Subject: Hum-free neck pickup for our soapbar guitars

Hello,

We build six-string electric guitars whose bodies are routed for soapbar single-coil pickups. Players like the guitars but complain of mains hum. We need a passive mini humbucking pickup for the neck position, with a mounting ring that fills the soapbar cavity. We would take 6,000 a year, at no more than 30 euros each with tooling spread over three years.

The cavity takes a body up to 87 x 35 mm with 7 mm corners. The unit may be 25 mm from top to bottom. The ring's sides must be at least 14 mm deep, or the cavity's edge shows when the pickup is raised. Two #3-48 height screws (2.51 mm thread, heads 4.2 mm across), 75 mm apart, go down through the unit into a sprung bracket and must turn freely in it. We supply the screws, springs and bracket, and a self-locking nut that keeps each screw in the unit.

The outer strings are 50 mm apart over the pickup, evenly spaced. The player balances each string from above with a small screwdriver (0.5 x 3 mm tip), so each string's pole needs at least 1.5 mm of travel up and down from its middle setting. It must stay where it is put.

To balance our bridge pickup, the resistance should lie between 5.5 and 7.5 kilohms. The volume control, where the output and ground go, is 200 mm away. All metal that a player can touch must be grounded. The pickup must not squeal at stage volume.

Players lean on these. A hand's 100 N on the middle of the pickup must not bend anything for good. Hands also sweat, and the finish has to stand that. We want a nickel top and a cream ring, to match our other hardware.

Regards,
Purchasing

---

**What the cavity leaves for the coils**

The cavity's 35 mm width sets the main sizes across the pickup. A moulded ring with 2.4 mm walls and 1 degree of draft is 29.7 mm wide inside, just under its top. That allows a window 28.6 mm wide and a cover of 27.3 mm, with 0.65 mm clear a side. A 0.5 mm cover leaves 26.3 mm inside. Two bobbins 12.2 mm wide with 0.8 mm between them take 25.2 mm.

The main load is 100 N on the cover. It ends at the two height screws, 50 N each.

**Cancelling hum without wasting wire**

Two equal coils see the same hum. Joined in opposition they cancel it, and opposite magnetic polarity makes the string signals add.

| Choice | Taken | Alternative | Why it loses |
|---|---|---|---|
| Coils | Side by side | Stacked on one row of poles | The lower coil is far from the strings but adds its full resistance, so much of the 7.5 kilohm allowance gives little signal |
| Front poles | Six steel screws | Six rod magnets | Alnico is too hard and brittle to thread and slot cheaply |
| Rear pole | One steel blade | Six more screws | 36,000 more screws and tapped holes a year; the brief needs one adjuster per string |
| Ring | Rises with the pickup | Fixed to the body, pickup hung from it | Needs fixings of its own; the guitar offers two screws |

The cost limit decides the blade.

One Alnico 5 bar lies between the pole rows, magnetised across its width. The rows are 13 mm apart and the poles 3 mm thick, so the bar is 10 mm wide. It touches the blade and stands 0.05 mm clear of the screws, which would otherwise scrape on it. A maple spacer as thick as the bar, 3.2 mm, carries each bobbin's outer side.

**Filling the bobbins**

- Winding space is 2.8 x 9 = 25.2 mm2. 4,500 turns of 42 AWG, 0.071 mm over the enamel, fill 17.8 mm2, or 71%.
- A mean turn is 130 mm, so a coil holds 585 m. At 5.45 ohms a metre that is 3.2 kilohms, and 6.4 for two in series.

**Poles that move and stay put**

The screws thread into the baseplate, which also grounds them. Its 1 mm sheet alone holds two turns of M3 x 0.5, so each hole is drawn into a collar 0.8 mm deep. That gives 1.8 / 0.5 = 3.6 turns.

From its middle setting a screw goes down 2.1 mm, until its plain shank lands on the baseplate's thread. It goes up 2.3 mm with full thread still through the collar.

The 3.4 mm head sits in a bobbin pocket 3.32 mm wide at its narrowest, and the pocket's side walls spring on it. I estimate 35 to 50 N mm of holding torque when new. The pocket is drafted, so the length gripped falls from 5.9 mm at the middle setting to 3.6 mm at 2.3 mm up.

**Ears that take a leaning hand**

The baseplate steps down 5.5 mm to an ear at each end. At that drop the screw tips, fully down, are level with the ears' undersides.

The weakest section is the ear's root, 9 mm wide and 7.8 mm from the height screw. In 1 mm strip, 50 x 7.8 / (9 x 1² / 6) = 260 MPa. Quarter-hard nickel silver yields at about 345. In 0.8 mm strip it would be 406 MPa, and the ears would stay bent.

The baseplate must not be steel, which would bridge the magnet's two poles.

**Keeping ring and cover in step**

A rigid riser round each height screw stands on the ear and carries the ring. Once the height screws and their nuts are in, the cover therefore stays about 1.5 mm above the ring; a spring there would let the ring sink under a finger. The riser's spigot enters the ear's 3.6 mm hole with 0.1 mm a side, which centres the ring on the cover.

**Pieces and how 6,000 a year are made**

| Piece | Material | Process | What it asks of the shape |
|---|---|---|---|
| Baseplate | Nickel silver, 1 mm, quarter-hard | Progressive die; collars drawn and tapped | Inside bends R1.2, relief slots beside the ears |
| Cover | Nickel silver, 0.5 mm | Drawn, trimmed, pierced, buffed, nickel plated | Round corners; holes after drawing |
| Pole screws (6) | C10C steel | Cold headed, slotted, thread rolled, nickel plated | No undercut; thread ends short of the head |
| Blade | DC01 steel, 3 mm | Sheared from strip of its own height, tumbled, nickel plated | Plain rectangle |
| Bobbins (2) | PA6-GF30 | Moulded, tumbled | Draft in flanges and slot; no edge that snags wire |
| Spacers (2) | Maple | Sawn from strip | Plain bar |
| Ring | Cream ABS | Moulded | Even wall, hollow below, gate at the hidden rim |
| Risers (2) | PA6 | Moulded | Draft, except on seat and spigot |

Cover and baseplate are nickel silver because it solders, is not magnetic, and conducts worse than brass, so eddy currents take less treble.

Bought in: the magnet, 54 x 10 x 3.2 mm, ground to order; winding wire; paper tape; coil leads; and output lead with a tinned braid, cut to about 280 mm.

**Building from the baseplate up**

1. Wind both bobbins the same way, attach their leads and tape them.
2. Solder the output lead's braid into the baseplate's corner hole, where it takes any pull.
3. Glue the magnet and spacers on, in a jig that locates from the pole holes.
4. Glue on the front bobbin and drive the six screws, which line it up before the glue sets.
5. Glue on the rear bobbin, then the blade in its slot.
6. Join and insulate the leads, then tuck them into the 5.2 mm that the cover will leave beyond the magnet's end, and into the notch between the coils' round ends.
7. Clamp the cover down on the bobbins and solder one spot on each long side, from below.
8. Pot in wax, then measure resistance, polarity and grounding.
9. Press the risers into the ring and set it over the pickup.

**Check against the brief**

| Target | Verdict |
|---|---|
| Cavity 87 x 35 mm, R7 | Met at nominal size: 86 x 35, R7. There is no width to spare, so 35 must be the moulding's upper limit; to be measured |
| 25 mm top to bottom | Met: 21.2 mm; 23.4 with a pole 2.3 mm up |
| Ring sides 14 mm deep | Met: 16.2 mm |
| Height screws | Met: 75 mm centres, 2.7 mm bores for the 2.51 mm thread, 4.6 mm recesses for the 4.2 mm heads |
| Strings over 50 mm | Met: six poles at 10 mm pitch |
| Pole travel 1.5 mm each way | Met: 2.1 down, 2.3 up. The 0.6 mm slot across a 3.4 mm head takes the 0.5 x 3 mm screwdriver |
| Poles stay put | To be tested, also after the nylon has relaxed |
| 5.5 to 7.5 kilohms | Met by calculation: 6.4 |
| Hum, squeal | To be tested. Equal coils serve the first; glue, clamping and wax the second |
| Touchable metal grounded | To be tested: cover through solder, pole screws through their threads. The height screws run in plastic here, so their bracket must ground them; the buyer has yet to confirm that it does |
| Lead reaches 200 mm | Met: about 250 mm of braid below the baseplate |
| 100 N on the middle | Met by calculation: 260 MPa against 345 |
| Sweat | To be tested: 5 µm of nickel on cover and screws; the inside is not sealed |
| Nickel top, cream ring | Met |
| 30 euros | Not costed: parts, labour and tooling over 18,000 pickups have to be added up before release. The blade, the single magnet and the shared bobbin outline serve it |

Weak spots that stay open:

- 100 N on an end pole puts 83 N on one ear, about 430 MPa, and the ear takes a set. Strip of 1.2 mm would bring that to 300; the buyer must say whether hands lean there too.
- Nothing stops a screw going up. At 4.1 mm it leaves its thread, and with it its ground, so the player's instructions must give 2.3 mm as the limit.
- The cover can only be soldered with the coils already inside, so the iron must be quick. Trials must set its heat and time before production.

design.py (build123d, millimetres) builds the pieces and their assembly, and ends with product, the parts list, where each made piece names the folder of its shop programs. Its other words: bodies: what moves as one, the first standing still; joins: how the copies of a body hold; joints: a tree, each at 0 in the pose drawn; holds_by: the pair that keeps a setting, or hand, or load; loose: taken away before the rest moves; stops: copies that meet at the end of a range; cables: drawn only; order: each copy with the way it comes from, and how far; show: about six seconds of the product at work; comes_out: pulls right out; part_of: the larger machine; in_place: wound, tied or threaded where it sits; yearly: how many are made in a year; spec: the ratings, loads, sizes and flows of such a product.

FILE: design.py
"""Mini humbucking guitar pickup, neck position, in a deep mounting ring."""

from math import cos, radians, sin, tan

from build123d import *


# Poles: six screws in the front coil, one blade in the rear coil; the slots take a 0.5 x 3 screwdriver
POLES, POLE_PITCH, ROW_Y = 6, 10, 6.5
HEAD_D, HEAD_DOME, HEAD_SUNK, SLOT_W = 3.4, 0.3, 0.1, 0.6
SLOT_ANGLES = (115, 90, 60, 155, 90, 170)
THREAD_D, THREAD_PITCH, THREAD_L = 3, 0.5, 6.5  # M3 in the baseplate, which grounds the screws
SCREW_L, HEAD_H, NECK_H, SLOT_H, POINT = 19, 8, 0.4, 1.5, 0.3
BLADE_L, BLADE_H, BLADE_T = 53.5, 13.8, 3

# Alnico bar, south edge just clear of the screws and north edge on the blade, and a spacer as thick under each coil
MAGNET_L, MAGNET_T, MAGNET_GAP = 54, 3.2, 0.05
MAGNET_W = 2 * ROW_Y - (THREAD_D + BLADE_T) / 2
SPACER_L, SPACER_W, SPACER_Y = 52, 2.4, 9.5

# Bobbins, alike outside so that the coils match
BOBBIN_L, BOBBIN_W, BOBBIN_H, FLANGE_T = 63.4, 12.2, 11, 1
FLANGE_R, ROOT_R, DRAFT = 0.4, 0.5, 0.6
CORE_L, CORE_W, CORE_R = 56.2, 6, 2
CORE_SLOT_L, CORE_SLOT_R, RIB_T, HEAD_GRIP = 54.2, 0.4, 1.2, 0.08
CORE_SLOT_W = HEAD_D - HEAD_GRIP

# 42 AWG wire fills 71% of the winding; a mean turn of 130 gives 3.2 kilohms a coil, 6.4 in series
TURNS, COIL_BUILD, TAPE_T = 4500, 2.8, 0.15
TAPE_WINDOW_Y, TAPE_WINDOW_W, TAPE_WINDOW_H = 3, 3, 6
COIL_H = BOBBIN_H - 2 * FLANGE_T

# Cover
COVER_L, COVER_W, COVER_R, COVER_EDGE_R = 65.4, 27.3, 2.5, 1.5
COVER_HOLE_D, COVER_HOLE_RIM_D = 4.1, 4.6
COVER_H, COVER_T, COVER_PROUD = 16.5, 0.5, 1.5

# Baseplate of quarter-hard strip; a hand's 100 N on the middle of the cover bends the roots of its ears at 260 MPa
PLATE_L, PLATE_T, BEND_R, CORNER_R, SOLDER_GAP = 64, 1, 1.2, 1, 0.15
PLATE_W = COVER_W - 2 * (COVER_T + SOLDER_GAP)
LIP_L, LIP_H = 52, 3.5
LEG_X, EAR_SPAN, EAR_W, EAR_DROP, EAR_HOLE_D = PLATE_L / 2, 82, 9, 5.5, 3.6
RELIEF_W, RELIEF_DEPTH = 1, 2.8
COLLAR_D, COLLAR_H, COLLAR_R = 3.7, 0.8, 0.3  # for 3.6 turns of M3; the rounding of their mouths is left out
LEAD_HOLE_X, LEAD_HOLE_Y, LEAD_HOLE_D = 29.2, -8.1, 2.9

# Ring, for a soapbar pickup cavity, which takes 87 x 35
RING_L, RING_W, RING_H, RING_R, RING_EDGE_R, RING_DRAFT = 86, 35, 16.2, 7, 1.5, 1
WINDOW_L, WINDOW_W, WINDOW_R, WINDOW_EDGE_R = 66.5, 28.6, 2.7, 0.3
MOUNT_SPAN, RECESS_D, RECESS_H = 75, 4.6, 1
MOUNT_HOLE_D = 2.7
RING_WALL, RING_INNER_R, RIM_CHAMFER, BOSS_D, BOSS_BLEND_R, SOCKET_D, SOCKET_H = 2.4, 0.5, 0.5, 7.2, 0.6, 5.3, 3
RISER_D, RISER_L, LEAD_IN, SPIGOT_D, SPIGOT_H = 5.4, 16, 0.3, 3.4, 0.6

# Output lead: braid over a cloth-covered core; it lies coiled under the pickup (x, y, layer, heading)
BRAID_D, TINNED_D = 2.6, 3
STRANDS, STRAND_D, WEAVE_R, LAY = 8, 0.5, 1.2, 11
CLOTH_D, WIRE_D, SPLICE_D, SPLICE_L, JOINT_X, GROUND_Y = 1.6, 0.8, 1.7, 3, 31, 9.5
LEAD_LOOPS = [(28.5, 0, 0, 105), (17, 10, 0, 180), (-16, 10, 0, 180), (-22, 4, 0, 270), (-16, -2, 0, 0), (13, -2, 0, 0), (23, 6, 1, 90),
              (21, 11, 1, 135), (11, 14, 0, 180), (-17, 14, 0, 180), (-29, 2, 0, 270), (-28.5, -8, 0, 285), (-20, -13, 0, 350)]
BOW_X, BOW_Y, BOW_R, BOW_ANGLE, TINNED_ANGLES = 10, 35.5, 55, 20, (3, 9)
LEAD_END = (38, -7, 0, 50)

# Places
POLE_X = [(k - (POLES - 1) / 2) * POLE_PITCH for k in range(POLES)]
MOUNT_X = (-MOUNT_SPAN / 2, MOUNT_SPAN / 2)
PLATE_MID, PLATE_TOP = EAR_DROP + PLATE_T / 2, EAR_DROP + PLATE_T
COIL_Z = PLATE_TOP + MAGNET_T + BOBBIN_H / 2
COVER_TOP = COIL_Z + BOBBIN_H / 2 + COVER_T
SCREW_Z = COVER_TOP - HEAD_SUNK - SCREW_L
CHANNEL_X = (MAGNET_L + COVER_L - 2 * COVER_T) / 4  # the leads' way between the magnet's end and the cover
RING_Z = COVER_TOP - COVER_PROUD - RING_H
SEAT_Z = PLATE_T + RISER_L - RING_Z  # where the ring bears on its risers, above its rim


def cover_form(inset, depth=COVER_H):
    """The cover as a solid, so far inside its outer faces."""
    with BuildPart() as form:
        with BuildSketch(Plane.XY.offset(-depth)):
            RectangleRounded(COVER_L - 2 * inset, COVER_W - 2 * inset, COVER_R - inset)
        extrude(amount=depth - inset)
        fillet(form.edges().group_by(Axis.Z)[-1], COVER_EDGE_R - inset)
    return form.part


def make_cover():
    """Drawn shell, top face on z = 0."""
    with BuildPart() as cover:
        add(cover_form(0))
        add(cover_form(COVER_T), mode=Mode.SUBTRACT)
        with Locations([(x, -ROW_Y) for x in POLE_X]):
            CounterSinkHole(COVER_HOLE_D / 2, COVER_HOLE_RIM_D / 2, counter_sink_angle=90)
    return cover.part


def lip_line():
    """The middle of the baseplate's sheet, across its raised edges."""
    y, top = (PLATE_W - PLATE_T) / 2, EAR_DROP + LIP_H
    return FilletPolyline((-y, top), (-y, PLATE_MID), (y, PLATE_MID), (y, top), radius=BEND_R + PLATE_T / 2)


def ear_line():
    """The middle of the baseplate's sheet, from ear to ear."""
    x, tip, low = LEG_X - PLATE_T / 2, EAR_SPAN / 2, PLATE_T / 2
    return FilletPolyline((-tip, low), (-x, low), (-x, PLATE_MID), (x, PLATE_MID), (x, low), (tip, low), radius=BEND_R + PLATE_T / 2)


def make_baseplate(bore=THREAD_D):
    """Tray with two raised edges, six tapped collars and two stepped ears, which stand on z = 0."""
    with BuildPart() as plate:
        with BuildSketch(Plane.XY.offset(EAR_DROP)):
            RectangleRounded(PLATE_L, PLATE_W - 2 * (BEND_R + PLATE_T), CORNER_R)
            with GridLocations(PLATE_L, EAR_W + RELIEF_W, 2, 2):
                SlotOverall(2 * RELIEF_DEPTH, RELIEF_W, mode=Mode.SUBTRACT)
            with GridLocations(2 * LEG_X, 0, 2, 1):
                Rectangle(2 * (BEND_R + PLATE_T), EAR_W, mode=Mode.SUBTRACT)
        extrude(amount=PLATE_T)
        for plane, line, width in ((Plane.YZ, lip_line, LIP_L), (Plane.XZ, ear_line, EAR_W)):
            with BuildSketch(plane):
                with BuildLine():
                    line()
                trace(line_width=PLATE_T)
            extrude(amount=width / 2, both=True)
        upright = plate.edges().filter_by(Axis.Z).group_by(Axis.X)
        fillet(upright[0] + upright[-1], CORNER_R)
        with Locations([(x, -ROW_Y, EAR_DROP - COLLAR_H / 2) for x in POLE_X]):
            Cylinder(COLLAR_D / 2, COLLAR_H)
            fillet(plate.edges(Select.LAST).group_by(Axis.Z)[-1], COLLAR_R)
            Hole(bore / 2)
        with Locations([(x, 0) for x in MOUNT_X]):
            Hole(EAR_HOLE_D / 2)
        with Locations((LEAD_HOLE_X, LEAD_HOLE_Y)):
            Hole(LEAD_HOLE_D / 2)
    return plate.part


def make_pole_screw():
    """Slotted screw with a tall plain head, tip on z = 0."""
    r, head_r, neck = THREAD_D / 2, HEAD_D / 2, SCREW_L - HEAD_H
    with BuildPart() as screw:
        with BuildSketch(Plane.XZ):
            with BuildLine():
                side = Polyline((0, SCREW_L), (0, 0), (r - POINT, 0), (r, POINT), (r, neck - NECK_H), (head_r, neck), (head_r, SCREW_L - HEAD_DOME))
                TangentArc(side @ 0, side @ 1, tangent=(1, 0))
            make_face()
        revolve(axis=Axis.Z)
        with BuildSketch(Plane.XY.offset(SCREW_L)):
            Rectangle(2 * HEAD_D, SLOT_W)
        extrude(amount=-SLOT_H, mode=Mode.SUBTRACT)
    return screw.part


def core_outline(build=0):
    """Length, width and corner radius of the bobbin's core under so much winding."""
    return CORE_L + 2 * build, CORE_W + 2 * build, CORE_R + build


def spool(ribs=()):
    """Two flanges on a core with a slot through it, which ribs cross at these x."""
    ends = [-CORE_SLOT_L / 2, *[x + side * RIB_T / 2 for x in ribs for side in (-1, 1)], CORE_SLOT_L / 2]
    top, inner, edge = BOBBIN_H / 2, COIL_H / 2, BOBBIN_W / 2
    thinned = inner + edge * tan(radians(DRAFT))
    with BuildPart() as bobbin:
        with BuildSketch(Plane.YZ):  # flange, drafted toward both long sides
            Polygon((0, inner), (edge, thinned), (edge, top), (-edge, top), (-edge, thinned), align=None)
        extrude(amount=BOBBIN_L, both=True)
        with BuildSketch():
            SlotOverall(BOBBIN_L, BOBBIN_W)
        extrude(amount=top, mode=Mode.INTERSECT)
        fillet(bobbin.edges().group_by(Axis.Z)[-1], FLANGE_R)
        with BuildSketch():
            RectangleRounded(*core_outline())
        extrude(amount=thinned)
        fillet(bobbin.edges(Select.NEW), ROOT_R)
        with BuildSketch():
            for left, right in zip(ends[::2], ends[1::2]):
                with Locations(((left + right) / 2, 0)):
                    RectangleRounded(right - left, CORE_SLOT_W, CORE_SLOT_R)
        extrude(amount=top, taper=-DRAFT, mode=Mode.SUBTRACT)
        mirror(about=Plane.XY)
    return bobbin.part


def make_blade_bobbin():
    return spool()


def make_screw_bobbin():
    """A pocket for each screw, whose side walls spring on the head."""
    return spool([x + POLE_PITCH / 2 for x in POLE_X[:-1]])


def make_coil():
    # all the turns as one body
    with BuildPart() as coil:
        with BuildSketch():
            RectangleRounded(*core_outline(COIL_BUILD))
            RectangleRounded(*core_outline(), mode=Mode.SUBTRACT)
        extrude(amount=COIL_H / 2, both=True)
        fillet(coil.edges().filter_by(Plane.XY), ROOT_R)
    return coil.part


def make_coil_tape():
    """Covers the winding, and binds its two leads and their joints against one end."""
    with BuildPart() as tape:
        with BuildSketch(Location((WIRE_D / 2, 0))):
            for build, mode in ((COIL_BUILD + TAPE_T, Mode.ADD), (COIL_BUILD, Mode.SUBTRACT)):
                length, width, radius = core_outline(build)
                RectangleRounded(length + WIRE_D, width, radius, mode=mode)
        extrude(amount=COIL_H / 2 - ROOT_R, both=True)
        with BuildSketch(Plane.YZ):  # the leads come out between two wraps: one band with a window
            with Locations((TAPE_WINDOW_Y, 0)):
                Rectangle(TAPE_WINDOW_W, TAPE_WINDOW_H)
        extrude(amount=BOBBIN_L, mode=Mode.SUBTRACT)
    return tape.part


def bar(length, width, height):
    with BuildPart() as block:
        with BuildSketch():
            Rectangle(length, width)
        extrude(amount=height)
    return block.part


def make_magnet():
    return bar(MAGNET_L, MAGNET_W, MAGNET_T)


def make_spacer():
    return bar(SPACER_L, SPACER_W, MAGNET_T)


def make_blade():
    return bar(BLADE_L, BLADE_T, BLADE_H)


def ring_hollow():
    """The room under the ring, which leaves a boss on each end wall with a socket that grips a riser under the hole."""
    mouth = Plane.XY.offset(SEAT_Z - SOCKET_H)
    with BuildPart() as hollow:
        with BuildSketch():
            RectangleRounded(RING_L - 2 * RING_WALL, RING_W - 2 * RING_WALL, RING_R - RING_WALL)
        extrude(amount=RING_H - RING_WALL, taper=RING_DRAFT)
        with BuildSketch(mouth):
            with GridLocations(MOUNT_SPAN, 0, 2, 1):
                Circle(BOSS_D / 2)
        extrude(amount=SOCKET_H + RING_WALL, taper=-RING_DRAFT, mode=Mode.SUBTRACT)
        fillet(hollow.edges(Select.NEW).group_by(Axis.Z)[1], BOSS_BLEND_R)
        fillet(hollow.faces().sort_by(Axis.Z)[-1].edges(), RING_INNER_R)
        with BuildSketch(mouth):
            with GridLocations(MOUNT_SPAN, 0, 2, 1):
                Circle(SOCKET_D / 2)
        extrude(amount=SOCKET_H)
    return hollow.part


def make_ring():
    """Shell with a window for the cover, rim on z = 0."""
    with BuildPart() as ring:
        with BuildSketch():
            RectangleRounded(RING_L, RING_W, RING_R)
        extrude(amount=RING_H, taper=RING_DRAFT)
        fillet(ring.edges().group_by(Axis.Z)[-1], RING_EDGE_R)
        chamfer(ring.edges().group_by(Axis.Z)[0], RIM_CHAMFER)
        add(ring_hollow(), mode=Mode.SUBTRACT)
        with BuildSketch(Plane.XY.offset(RING_H)):
            RectangleRounded(WINDOW_L, WINDOW_W, WINDOW_R)
        extrude(amount=-RING_WALL, mode=Mode.SUBTRACT)
        fillet(ring.edges(Select.LAST).group_by(Axis.Z)[-1], WINDOW_EDGE_R)
        with Locations([(x, 0, RING_H) for x in MOUNT_X]):
            CounterBoreHole(MOUNT_HOLE_D / 2, RECESS_D / 2, RECESS_H)
    return ring.part


def make_riser():
    """Sleeve for a height screw: a plain seat for the ring's socket, and a spigot that bushes the ear's hole; foot on z = 0."""
    r, bore, spigot, seat, slope = RISER_D / 2, MOUNT_HOLE_D / 2, SPIGOT_D / 2, RISER_L - SOCKET_H, tan(radians(DRAFT))
    with BuildPart() as riser:
        with BuildSketch(Plane.XZ):
            Polygon((bore, -SPIGOT_H), (spigot, -SPIGOT_H), (spigot, 0), (r - seat * slope, 0), (r, seat), (r, RISER_L - LEAD_IN),
                    (r - LEAD_IN, RISER_L), (bore + RISER_L * slope, RISER_L), align=None)
        revolve(axis=Axis.Z)
    return riser.part


if __name__ == "__main__":
    screw, spacer, coil, tape, riser = make_pole_screw(), make_spacer(), make_coil(), make_coil_tape(), make_riser()
    front, rear = Location((0, -ROW_Y, COIL_Z)), Location((0, ROW_Y, COIL_Z))
    assembly = Compound(children=[
        Location((0, 0, 0)) * make_baseplate(),  # Baseplate-1
        *[Location((x, -ROW_Y, SCREW_Z), (0, 0, a)) * screw for x, a in zip(POLE_X, SLOT_ANGLES)],  # Pole screw
        Location((0, MAGNET_GAP, PLATE_TOP)) * make_magnet(),  # Magnet-1
        *[Location((0, y, PLATE_TOP)) * spacer for y in (-SPACER_Y, SPACER_Y)],  # Spacer
        front * make_screw_bobbin(),  # Screw bobbin-1
        rear * make_blade_bobbin(),  # Blade bobbin-1
        front * coil,  # Coil-1
        rear * coil,  # Coil-2
        front * tape,  # Coil tape-1
        rear * Rotation(180, 0, 0) * tape,  # Coil tape-2
        Location((0, ROW_Y + MAGNET_GAP, PLATE_TOP)) * make_blade(),  # Blade-1
        Location((0, 0, COVER_TOP)) * make_cover(),  # Cover-1
        *[Location((x, 0, PLATE_T)) * riser for x in MOUNT_X],  # Riser
        Location((0, 0, RING_Z)) * make_ring(),  # Mounting ring-1
    ])

UP, DOWN, FRONT, BACK = [0, 0, 1], [0, 0, -1], [0, -1, 0], [0, 1, 0]
NUMBERS = range(1, POLES + 1)
BOBBINS = {1: "Screw bobbin-1", 2: "Blade bobbin-1"}
RING_LIFT = 25
# Degrees of a pole screw: down until its plain shank lands on the baseplate's thread, and up until its tip leaves that thread
POLE_RANGE = [round(360 * (PLATE_TOP - SCREW_Z - z) / THREAD_PITCH) for z in (THREAD_L, POINT)]
ARCH = (720, 1200, 1440, 1440, 1200, 720)  # degrees that set the poles to strings arched at R300
LOW_Z, HIGH_Z = PLATE_TOP + MAGNET_T / 2, COIL_Z + COIL_H / 4
SPLICE_Z = COIL_Z - COIL_H / 2


def lying(x, y, layer, heading):
    """A point of the coiled output lead."""
    return ["pickup", [x, y, TINNED_D / 2 + BRAID_D * layer], [cos(radians(heading)), sin(radians(heading)), 0]]


def bow(angle):
    """A point of the output lead where it bows out under the ring."""
    return lying(BOW_X + BOW_R * sin(radians(angle)), BOW_Y - BOW_R * cos(radians(angle)), 0, angle)


def strand(k, hand):
    """One strand of the braid along the bow, laid to the right (1) or left (-1)."""
    twists = {a: 360 * (k / STRANDS + hand * BOW_R * radians(a) / LAY) for a in range(-BOW_ANGLE, BOW_ANGLE + 1, 2)}
    spots = [(Pos(bow(a)[1]) * Rot(Z=a) * Rot(X=twist) * Pos(Z=WEAVE_R)).position for a, twist in twists.items()]
    helix = Spline(spots)
    return [["pickup", list(spot), list(helix.tangent_at(spot))] for spot in spots]


def coil_lead(side, z, way=1):
    """A lead under the tape of the front (-1) or rear (1) coil, from its joint with the winding toward the middle, or back (-1)."""
    x, flat = CORE_L / 2 + COIL_BUILD, CORE_W / 2 - CORE_R
    joint = ["pickup", [x, side * (ROW_Y + flat), z], [way, -side * way, 0]]
    return [joint, ["pickup", [x + WIRE_D / 2, side * (ROW_Y - flat), z], [0, -side * way, 0]]][::way]


# The signal joint is made outside, on 13 mm of free core, and then stood in the notch between the coils, clear of magnet and cover
signal_joint = [["pickup", [CHANNEL_X, 0, z], DOWN] for z in (SPLICE_Z + SPLICE_L, SPLICE_Z)]
series_joint = [["pickup", [JOINT_X, y, HIGH_Z], BACK] for y in (-SPLICE_L / 2, SPLICE_L / 2)]
free_core = [signal_joint[1], ["pickup", [CHANNEL_X, -MAGNET_W / 2, LOW_Z], FRONT]]
signal_way = [["pickup", [JOINT_X, -2 * WIRE_D, COIL_Z], [-1, 2, 0]], *signal_joint]
ground_way = [["pickup", [JOINT_X, WIRE_D, SPLICE_Z], DOWN], ["pickup", [JOINT_X, MAGNET_W / 2, LOW_Z], BACK], ["pickup", [JOINT_X, GROUND_Y, PLATE_TOP], DOWN]]
braid = [["pickup", [LEAD_HOLE_X, LEAD_HOLE_Y, PLATE_TOP], DOWN], *[lying(*point) for point in LEAD_LOOPS], *[bow(a) for a in (-BOW_ANGLE, 0, BOW_ANGLE)]]

product = {
    "name": "Mini humbucker guitar pickup",
    "yearly": 6000,
    "part_of": "electric guitar",
    "pieces": {
        "Baseplate": {"folder": "baseplate", "material": "nickel silver", "finish": "nickel silver", "threads": [
            {"male": False, "d": THREAD_D, "pitch": THREAD_PITCH, "from": [x, -ROW_Y, PLATE_TOP], "to": [x, -ROW_Y, EAR_DROP - COLLAR_H]} for x in POLE_X]},
        "Pole screw": {"folder": "pole_screw", "material": "cold-heading steel C10C", "finish": "#8d8f96 nickel", "threads": [
            {"male": True, "d": THREAD_D, "pitch": THREAD_PITCH, "from": [0, 0, 0], "to": [0, 0, THREAD_L]}]},
        "Cover": {"folder": "cover", "material": "nickel silver", "finish": "#787b86 nickel"},
        "Blade": {"folder": "blade", "material": "steel DC01", "finish": "nickel"},
        "Screw bobbin": {"folder": "screw_bobbin", "material": "PA6-GF30", "finish": "black plastic"},
        "Blade bobbin": {"folder": "blade_bobbin", "material": "PA6-GF30", "finish": "black plastic"},
        "Spacer": {"folder": "spacer", "material": "maple", "finish": "maple"},
        "Mounting ring": {"folder": "ring", "material": "ABS", "finish": "#ddd0ac plastic"},
        "Riser": {"folder": "riser", "material": "PA6", "finish": "white plastic"},
        "Magnet": {"bought": f"Alnico 5 bar magnet {MAGNET_L} x {MAGNET_W:g} x {MAGNET_T}, ground to order, magnetised across its width",
                   "material": "alnico", "finish": "grey steel", "grams": 12.6},
        # only the wire is bought: the maker winds both coils, the same way round
        "Coil": {"bought": f"enamelled copper winding wire 42 AWG, {TURNS} turns", "material": "copper", "finish": "copper", "grams": 17},
        "Coil tape": {"bought": "adhesive paper tape", "material": "paper", "finish": "black paper", "grams": 0.2},
    },
    "bodies": {"pickup": ["Baseplate-1"], "ring": ["Mounting ring-1", "Riser-1", "Riser-2"], **{f"pole {n}": [f"Pole screw-{n}"] for n in NUMBERS}},
    "joins": [
        ["Cover-1", "Baseplate-1", "solder"],  # no seam, but one spot in the middle of each long side, from below, with the cover clamped down and across
        # epoxy, a dab at each end, away from the solder
        *[[bed, "Baseplate-1", "glue"] for bed in ("Magnet-1", "Spacer-1", "Spacer-2")],
        *[[bobbin, bed, "glue"] for n, bobbin in BOBBINS.items() for bed in ("Magnet-1", f"Spacer-{n}")],
        ["Blade-1", "Blade bobbin-1", "glue"],
        ["Blade-1", "Magnet-1", "magnet"],
        *[[f"Coil-{n}", bobbin, "linked"] for n, bobbin in BOBBINS.items()],
        *[[f"Coil tape-{n}", f"Coil-{n}", "glue"] for n in BOBBINS],
        *[[f"Riser-{n}", "Mounting ring-1", "press"] for n in (1, 2)],
    ],
    "joints": [
        # soapbar mounting, with plain ears: the guitar's two #3-48 height screws turn freely in ring and risers, each kept by a self-locking nut
        # just clear of its ear, and screw into the cavity's bracket against springs, so that ring and pickup rise as one;
        # here the ring only stands on the ears
        {"name": "ring", "type": "slide", "on": "pickup", "moves": "ring", "at": [0, 0, RING_Z], "axis": UP, "range": [0, RING_LIFT], "loose": True},
        # a head spreads the walls of its pocket by HEAD_GRIP; they press with 55 to 75 N and keep its setting with 35 to 50 N mm
        *[{"name": f"pole {n}", "type": "screw", "on": "pickup", "moves": f"pole {n}", "at": [x, -ROW_Y, COIL_Z], "axis": UP, "pitch": THREAD_PITCH,
           "range": POLE_RANGE, "comes_out": True, "holds_by": [f"Pole screw-{n}", "Screw bobbin-1"]} for n, x in zip(NUMBERS, POLE_X)],
    ],
    "stops": [{"joint": f"pole {n}", "at": POLE_RANGE[0], "between": [f"Pole screw-{n}", "Baseplate-1"]} for n in NUMBERS],

    "cables": [
        # ground: the braid is soldered all round into the baseplate, which takes any pull on the lead
        {"d": BRAID_D, "finish": "#9a9c9e tin", "through": braid},
        *[{"d": STRAND_D, "finish": "tin", "through": strand(k, hand)} for k in range(STRANDS) for hand in (1, -1)],
        # signal: the core inside the braid, screw coil's start, finish to finish, blade coil's start, baseplate
        {"d": CLOTH_D, "finish": "black fabric", "through": [*free_core, *braid, lying(*LEAD_END)]},
        {"d": WIRE_D, "finish": "black plastic", "through": [*coil_lead(-1, COIL_Z), *signal_way]},
        {"d": WIRE_D, "finish": "white plastic", "through": [*coil_lead(-1, HIGH_Z), *series_joint, *coil_lead(1, HIGH_Z, -1)]},  # two leads joined in the middle
        {"d": WIRE_D, "finish": "black plastic", "through": [*coil_lead(1, COIL_Z), *ground_way]},
        *[{"d": SPLICE_D, "finish": "black paper", "through": joint} for joint in (signal_joint, series_joint)],
        {"d": TINNED_D, "finish": "tin", "through": [bow(a) for a in TINNED_ANGLES]},
    ],
    "order": [
        *[{"group": f"coil {n}", "steps": [{"put": [bobbin]}, {"put": [f"Coil-{n}"], "in_place": "wound"}, {"put": [f"Coil tape-{n}"], "in_place": "wound"}]}
          for n, bobbin in BOBBINS.items()],
        {"put": ["Baseplate-1"]},  # with the braid already soldered in
        {"put": ["Spacer-1", "Spacer-2", "Magnet-1"], "from": UP, "travel": 16},  # glued in a jig that locates from the pole holes
        {"put": ["@coil 1"], "from": UP, "travel": 32},
        {"put": [f"Pole screw-{n}" for n in NUMBERS], "from": UP, "travel": 55},  # they line the bobbin up before its glue sets; screwed in, not pushed
        {"put": ["@coil 2"], "from": UP, "travel": 32},
        {"put": ["Blade-1"], "from": UP, "travel": 55},  # then the leads are joined and taped
        {"put": ["Cover-1"], "from": UP, "travel": 85},  # then the pickup is potted in wax, which is not drawn
        {"group": "ring", "steps": [{"put": ["Mounting ring-1"]}, {"put": ["Riser-1", "Riser-2"], "from": DOWN, "travel": 20}]},
        {"put": ["@ring"], "from": UP, "travel": 130},
    ],
    "show": [
        {"move": {f"pole {n}": turn for n, turn in zip(NUMBERS, ARCH)}, "seconds": 2.5},
        {"move": {"ring": RING_LIFT}, "seconds": 1},
        {"move": {f"pole {n}": 0 for n in NUMBERS}, "seconds": 2},
        {"move": {"ring": 0}, "seconds": 1},
    ],
    "spec": {"size": [87, 35, None], "grams": 120, "mates": [["Mounting ring-1", f"holes {MOUNT_SPAN}"], ["Baseplate-1", f"holes {MOUNT_SPAN}"]],
             "loads": [{"on": "Cover-1", "newtons": 100, "way": DOWN, "at": [0, 0, COVER_TOP]}]},  # a hand that leans on the pickup
}
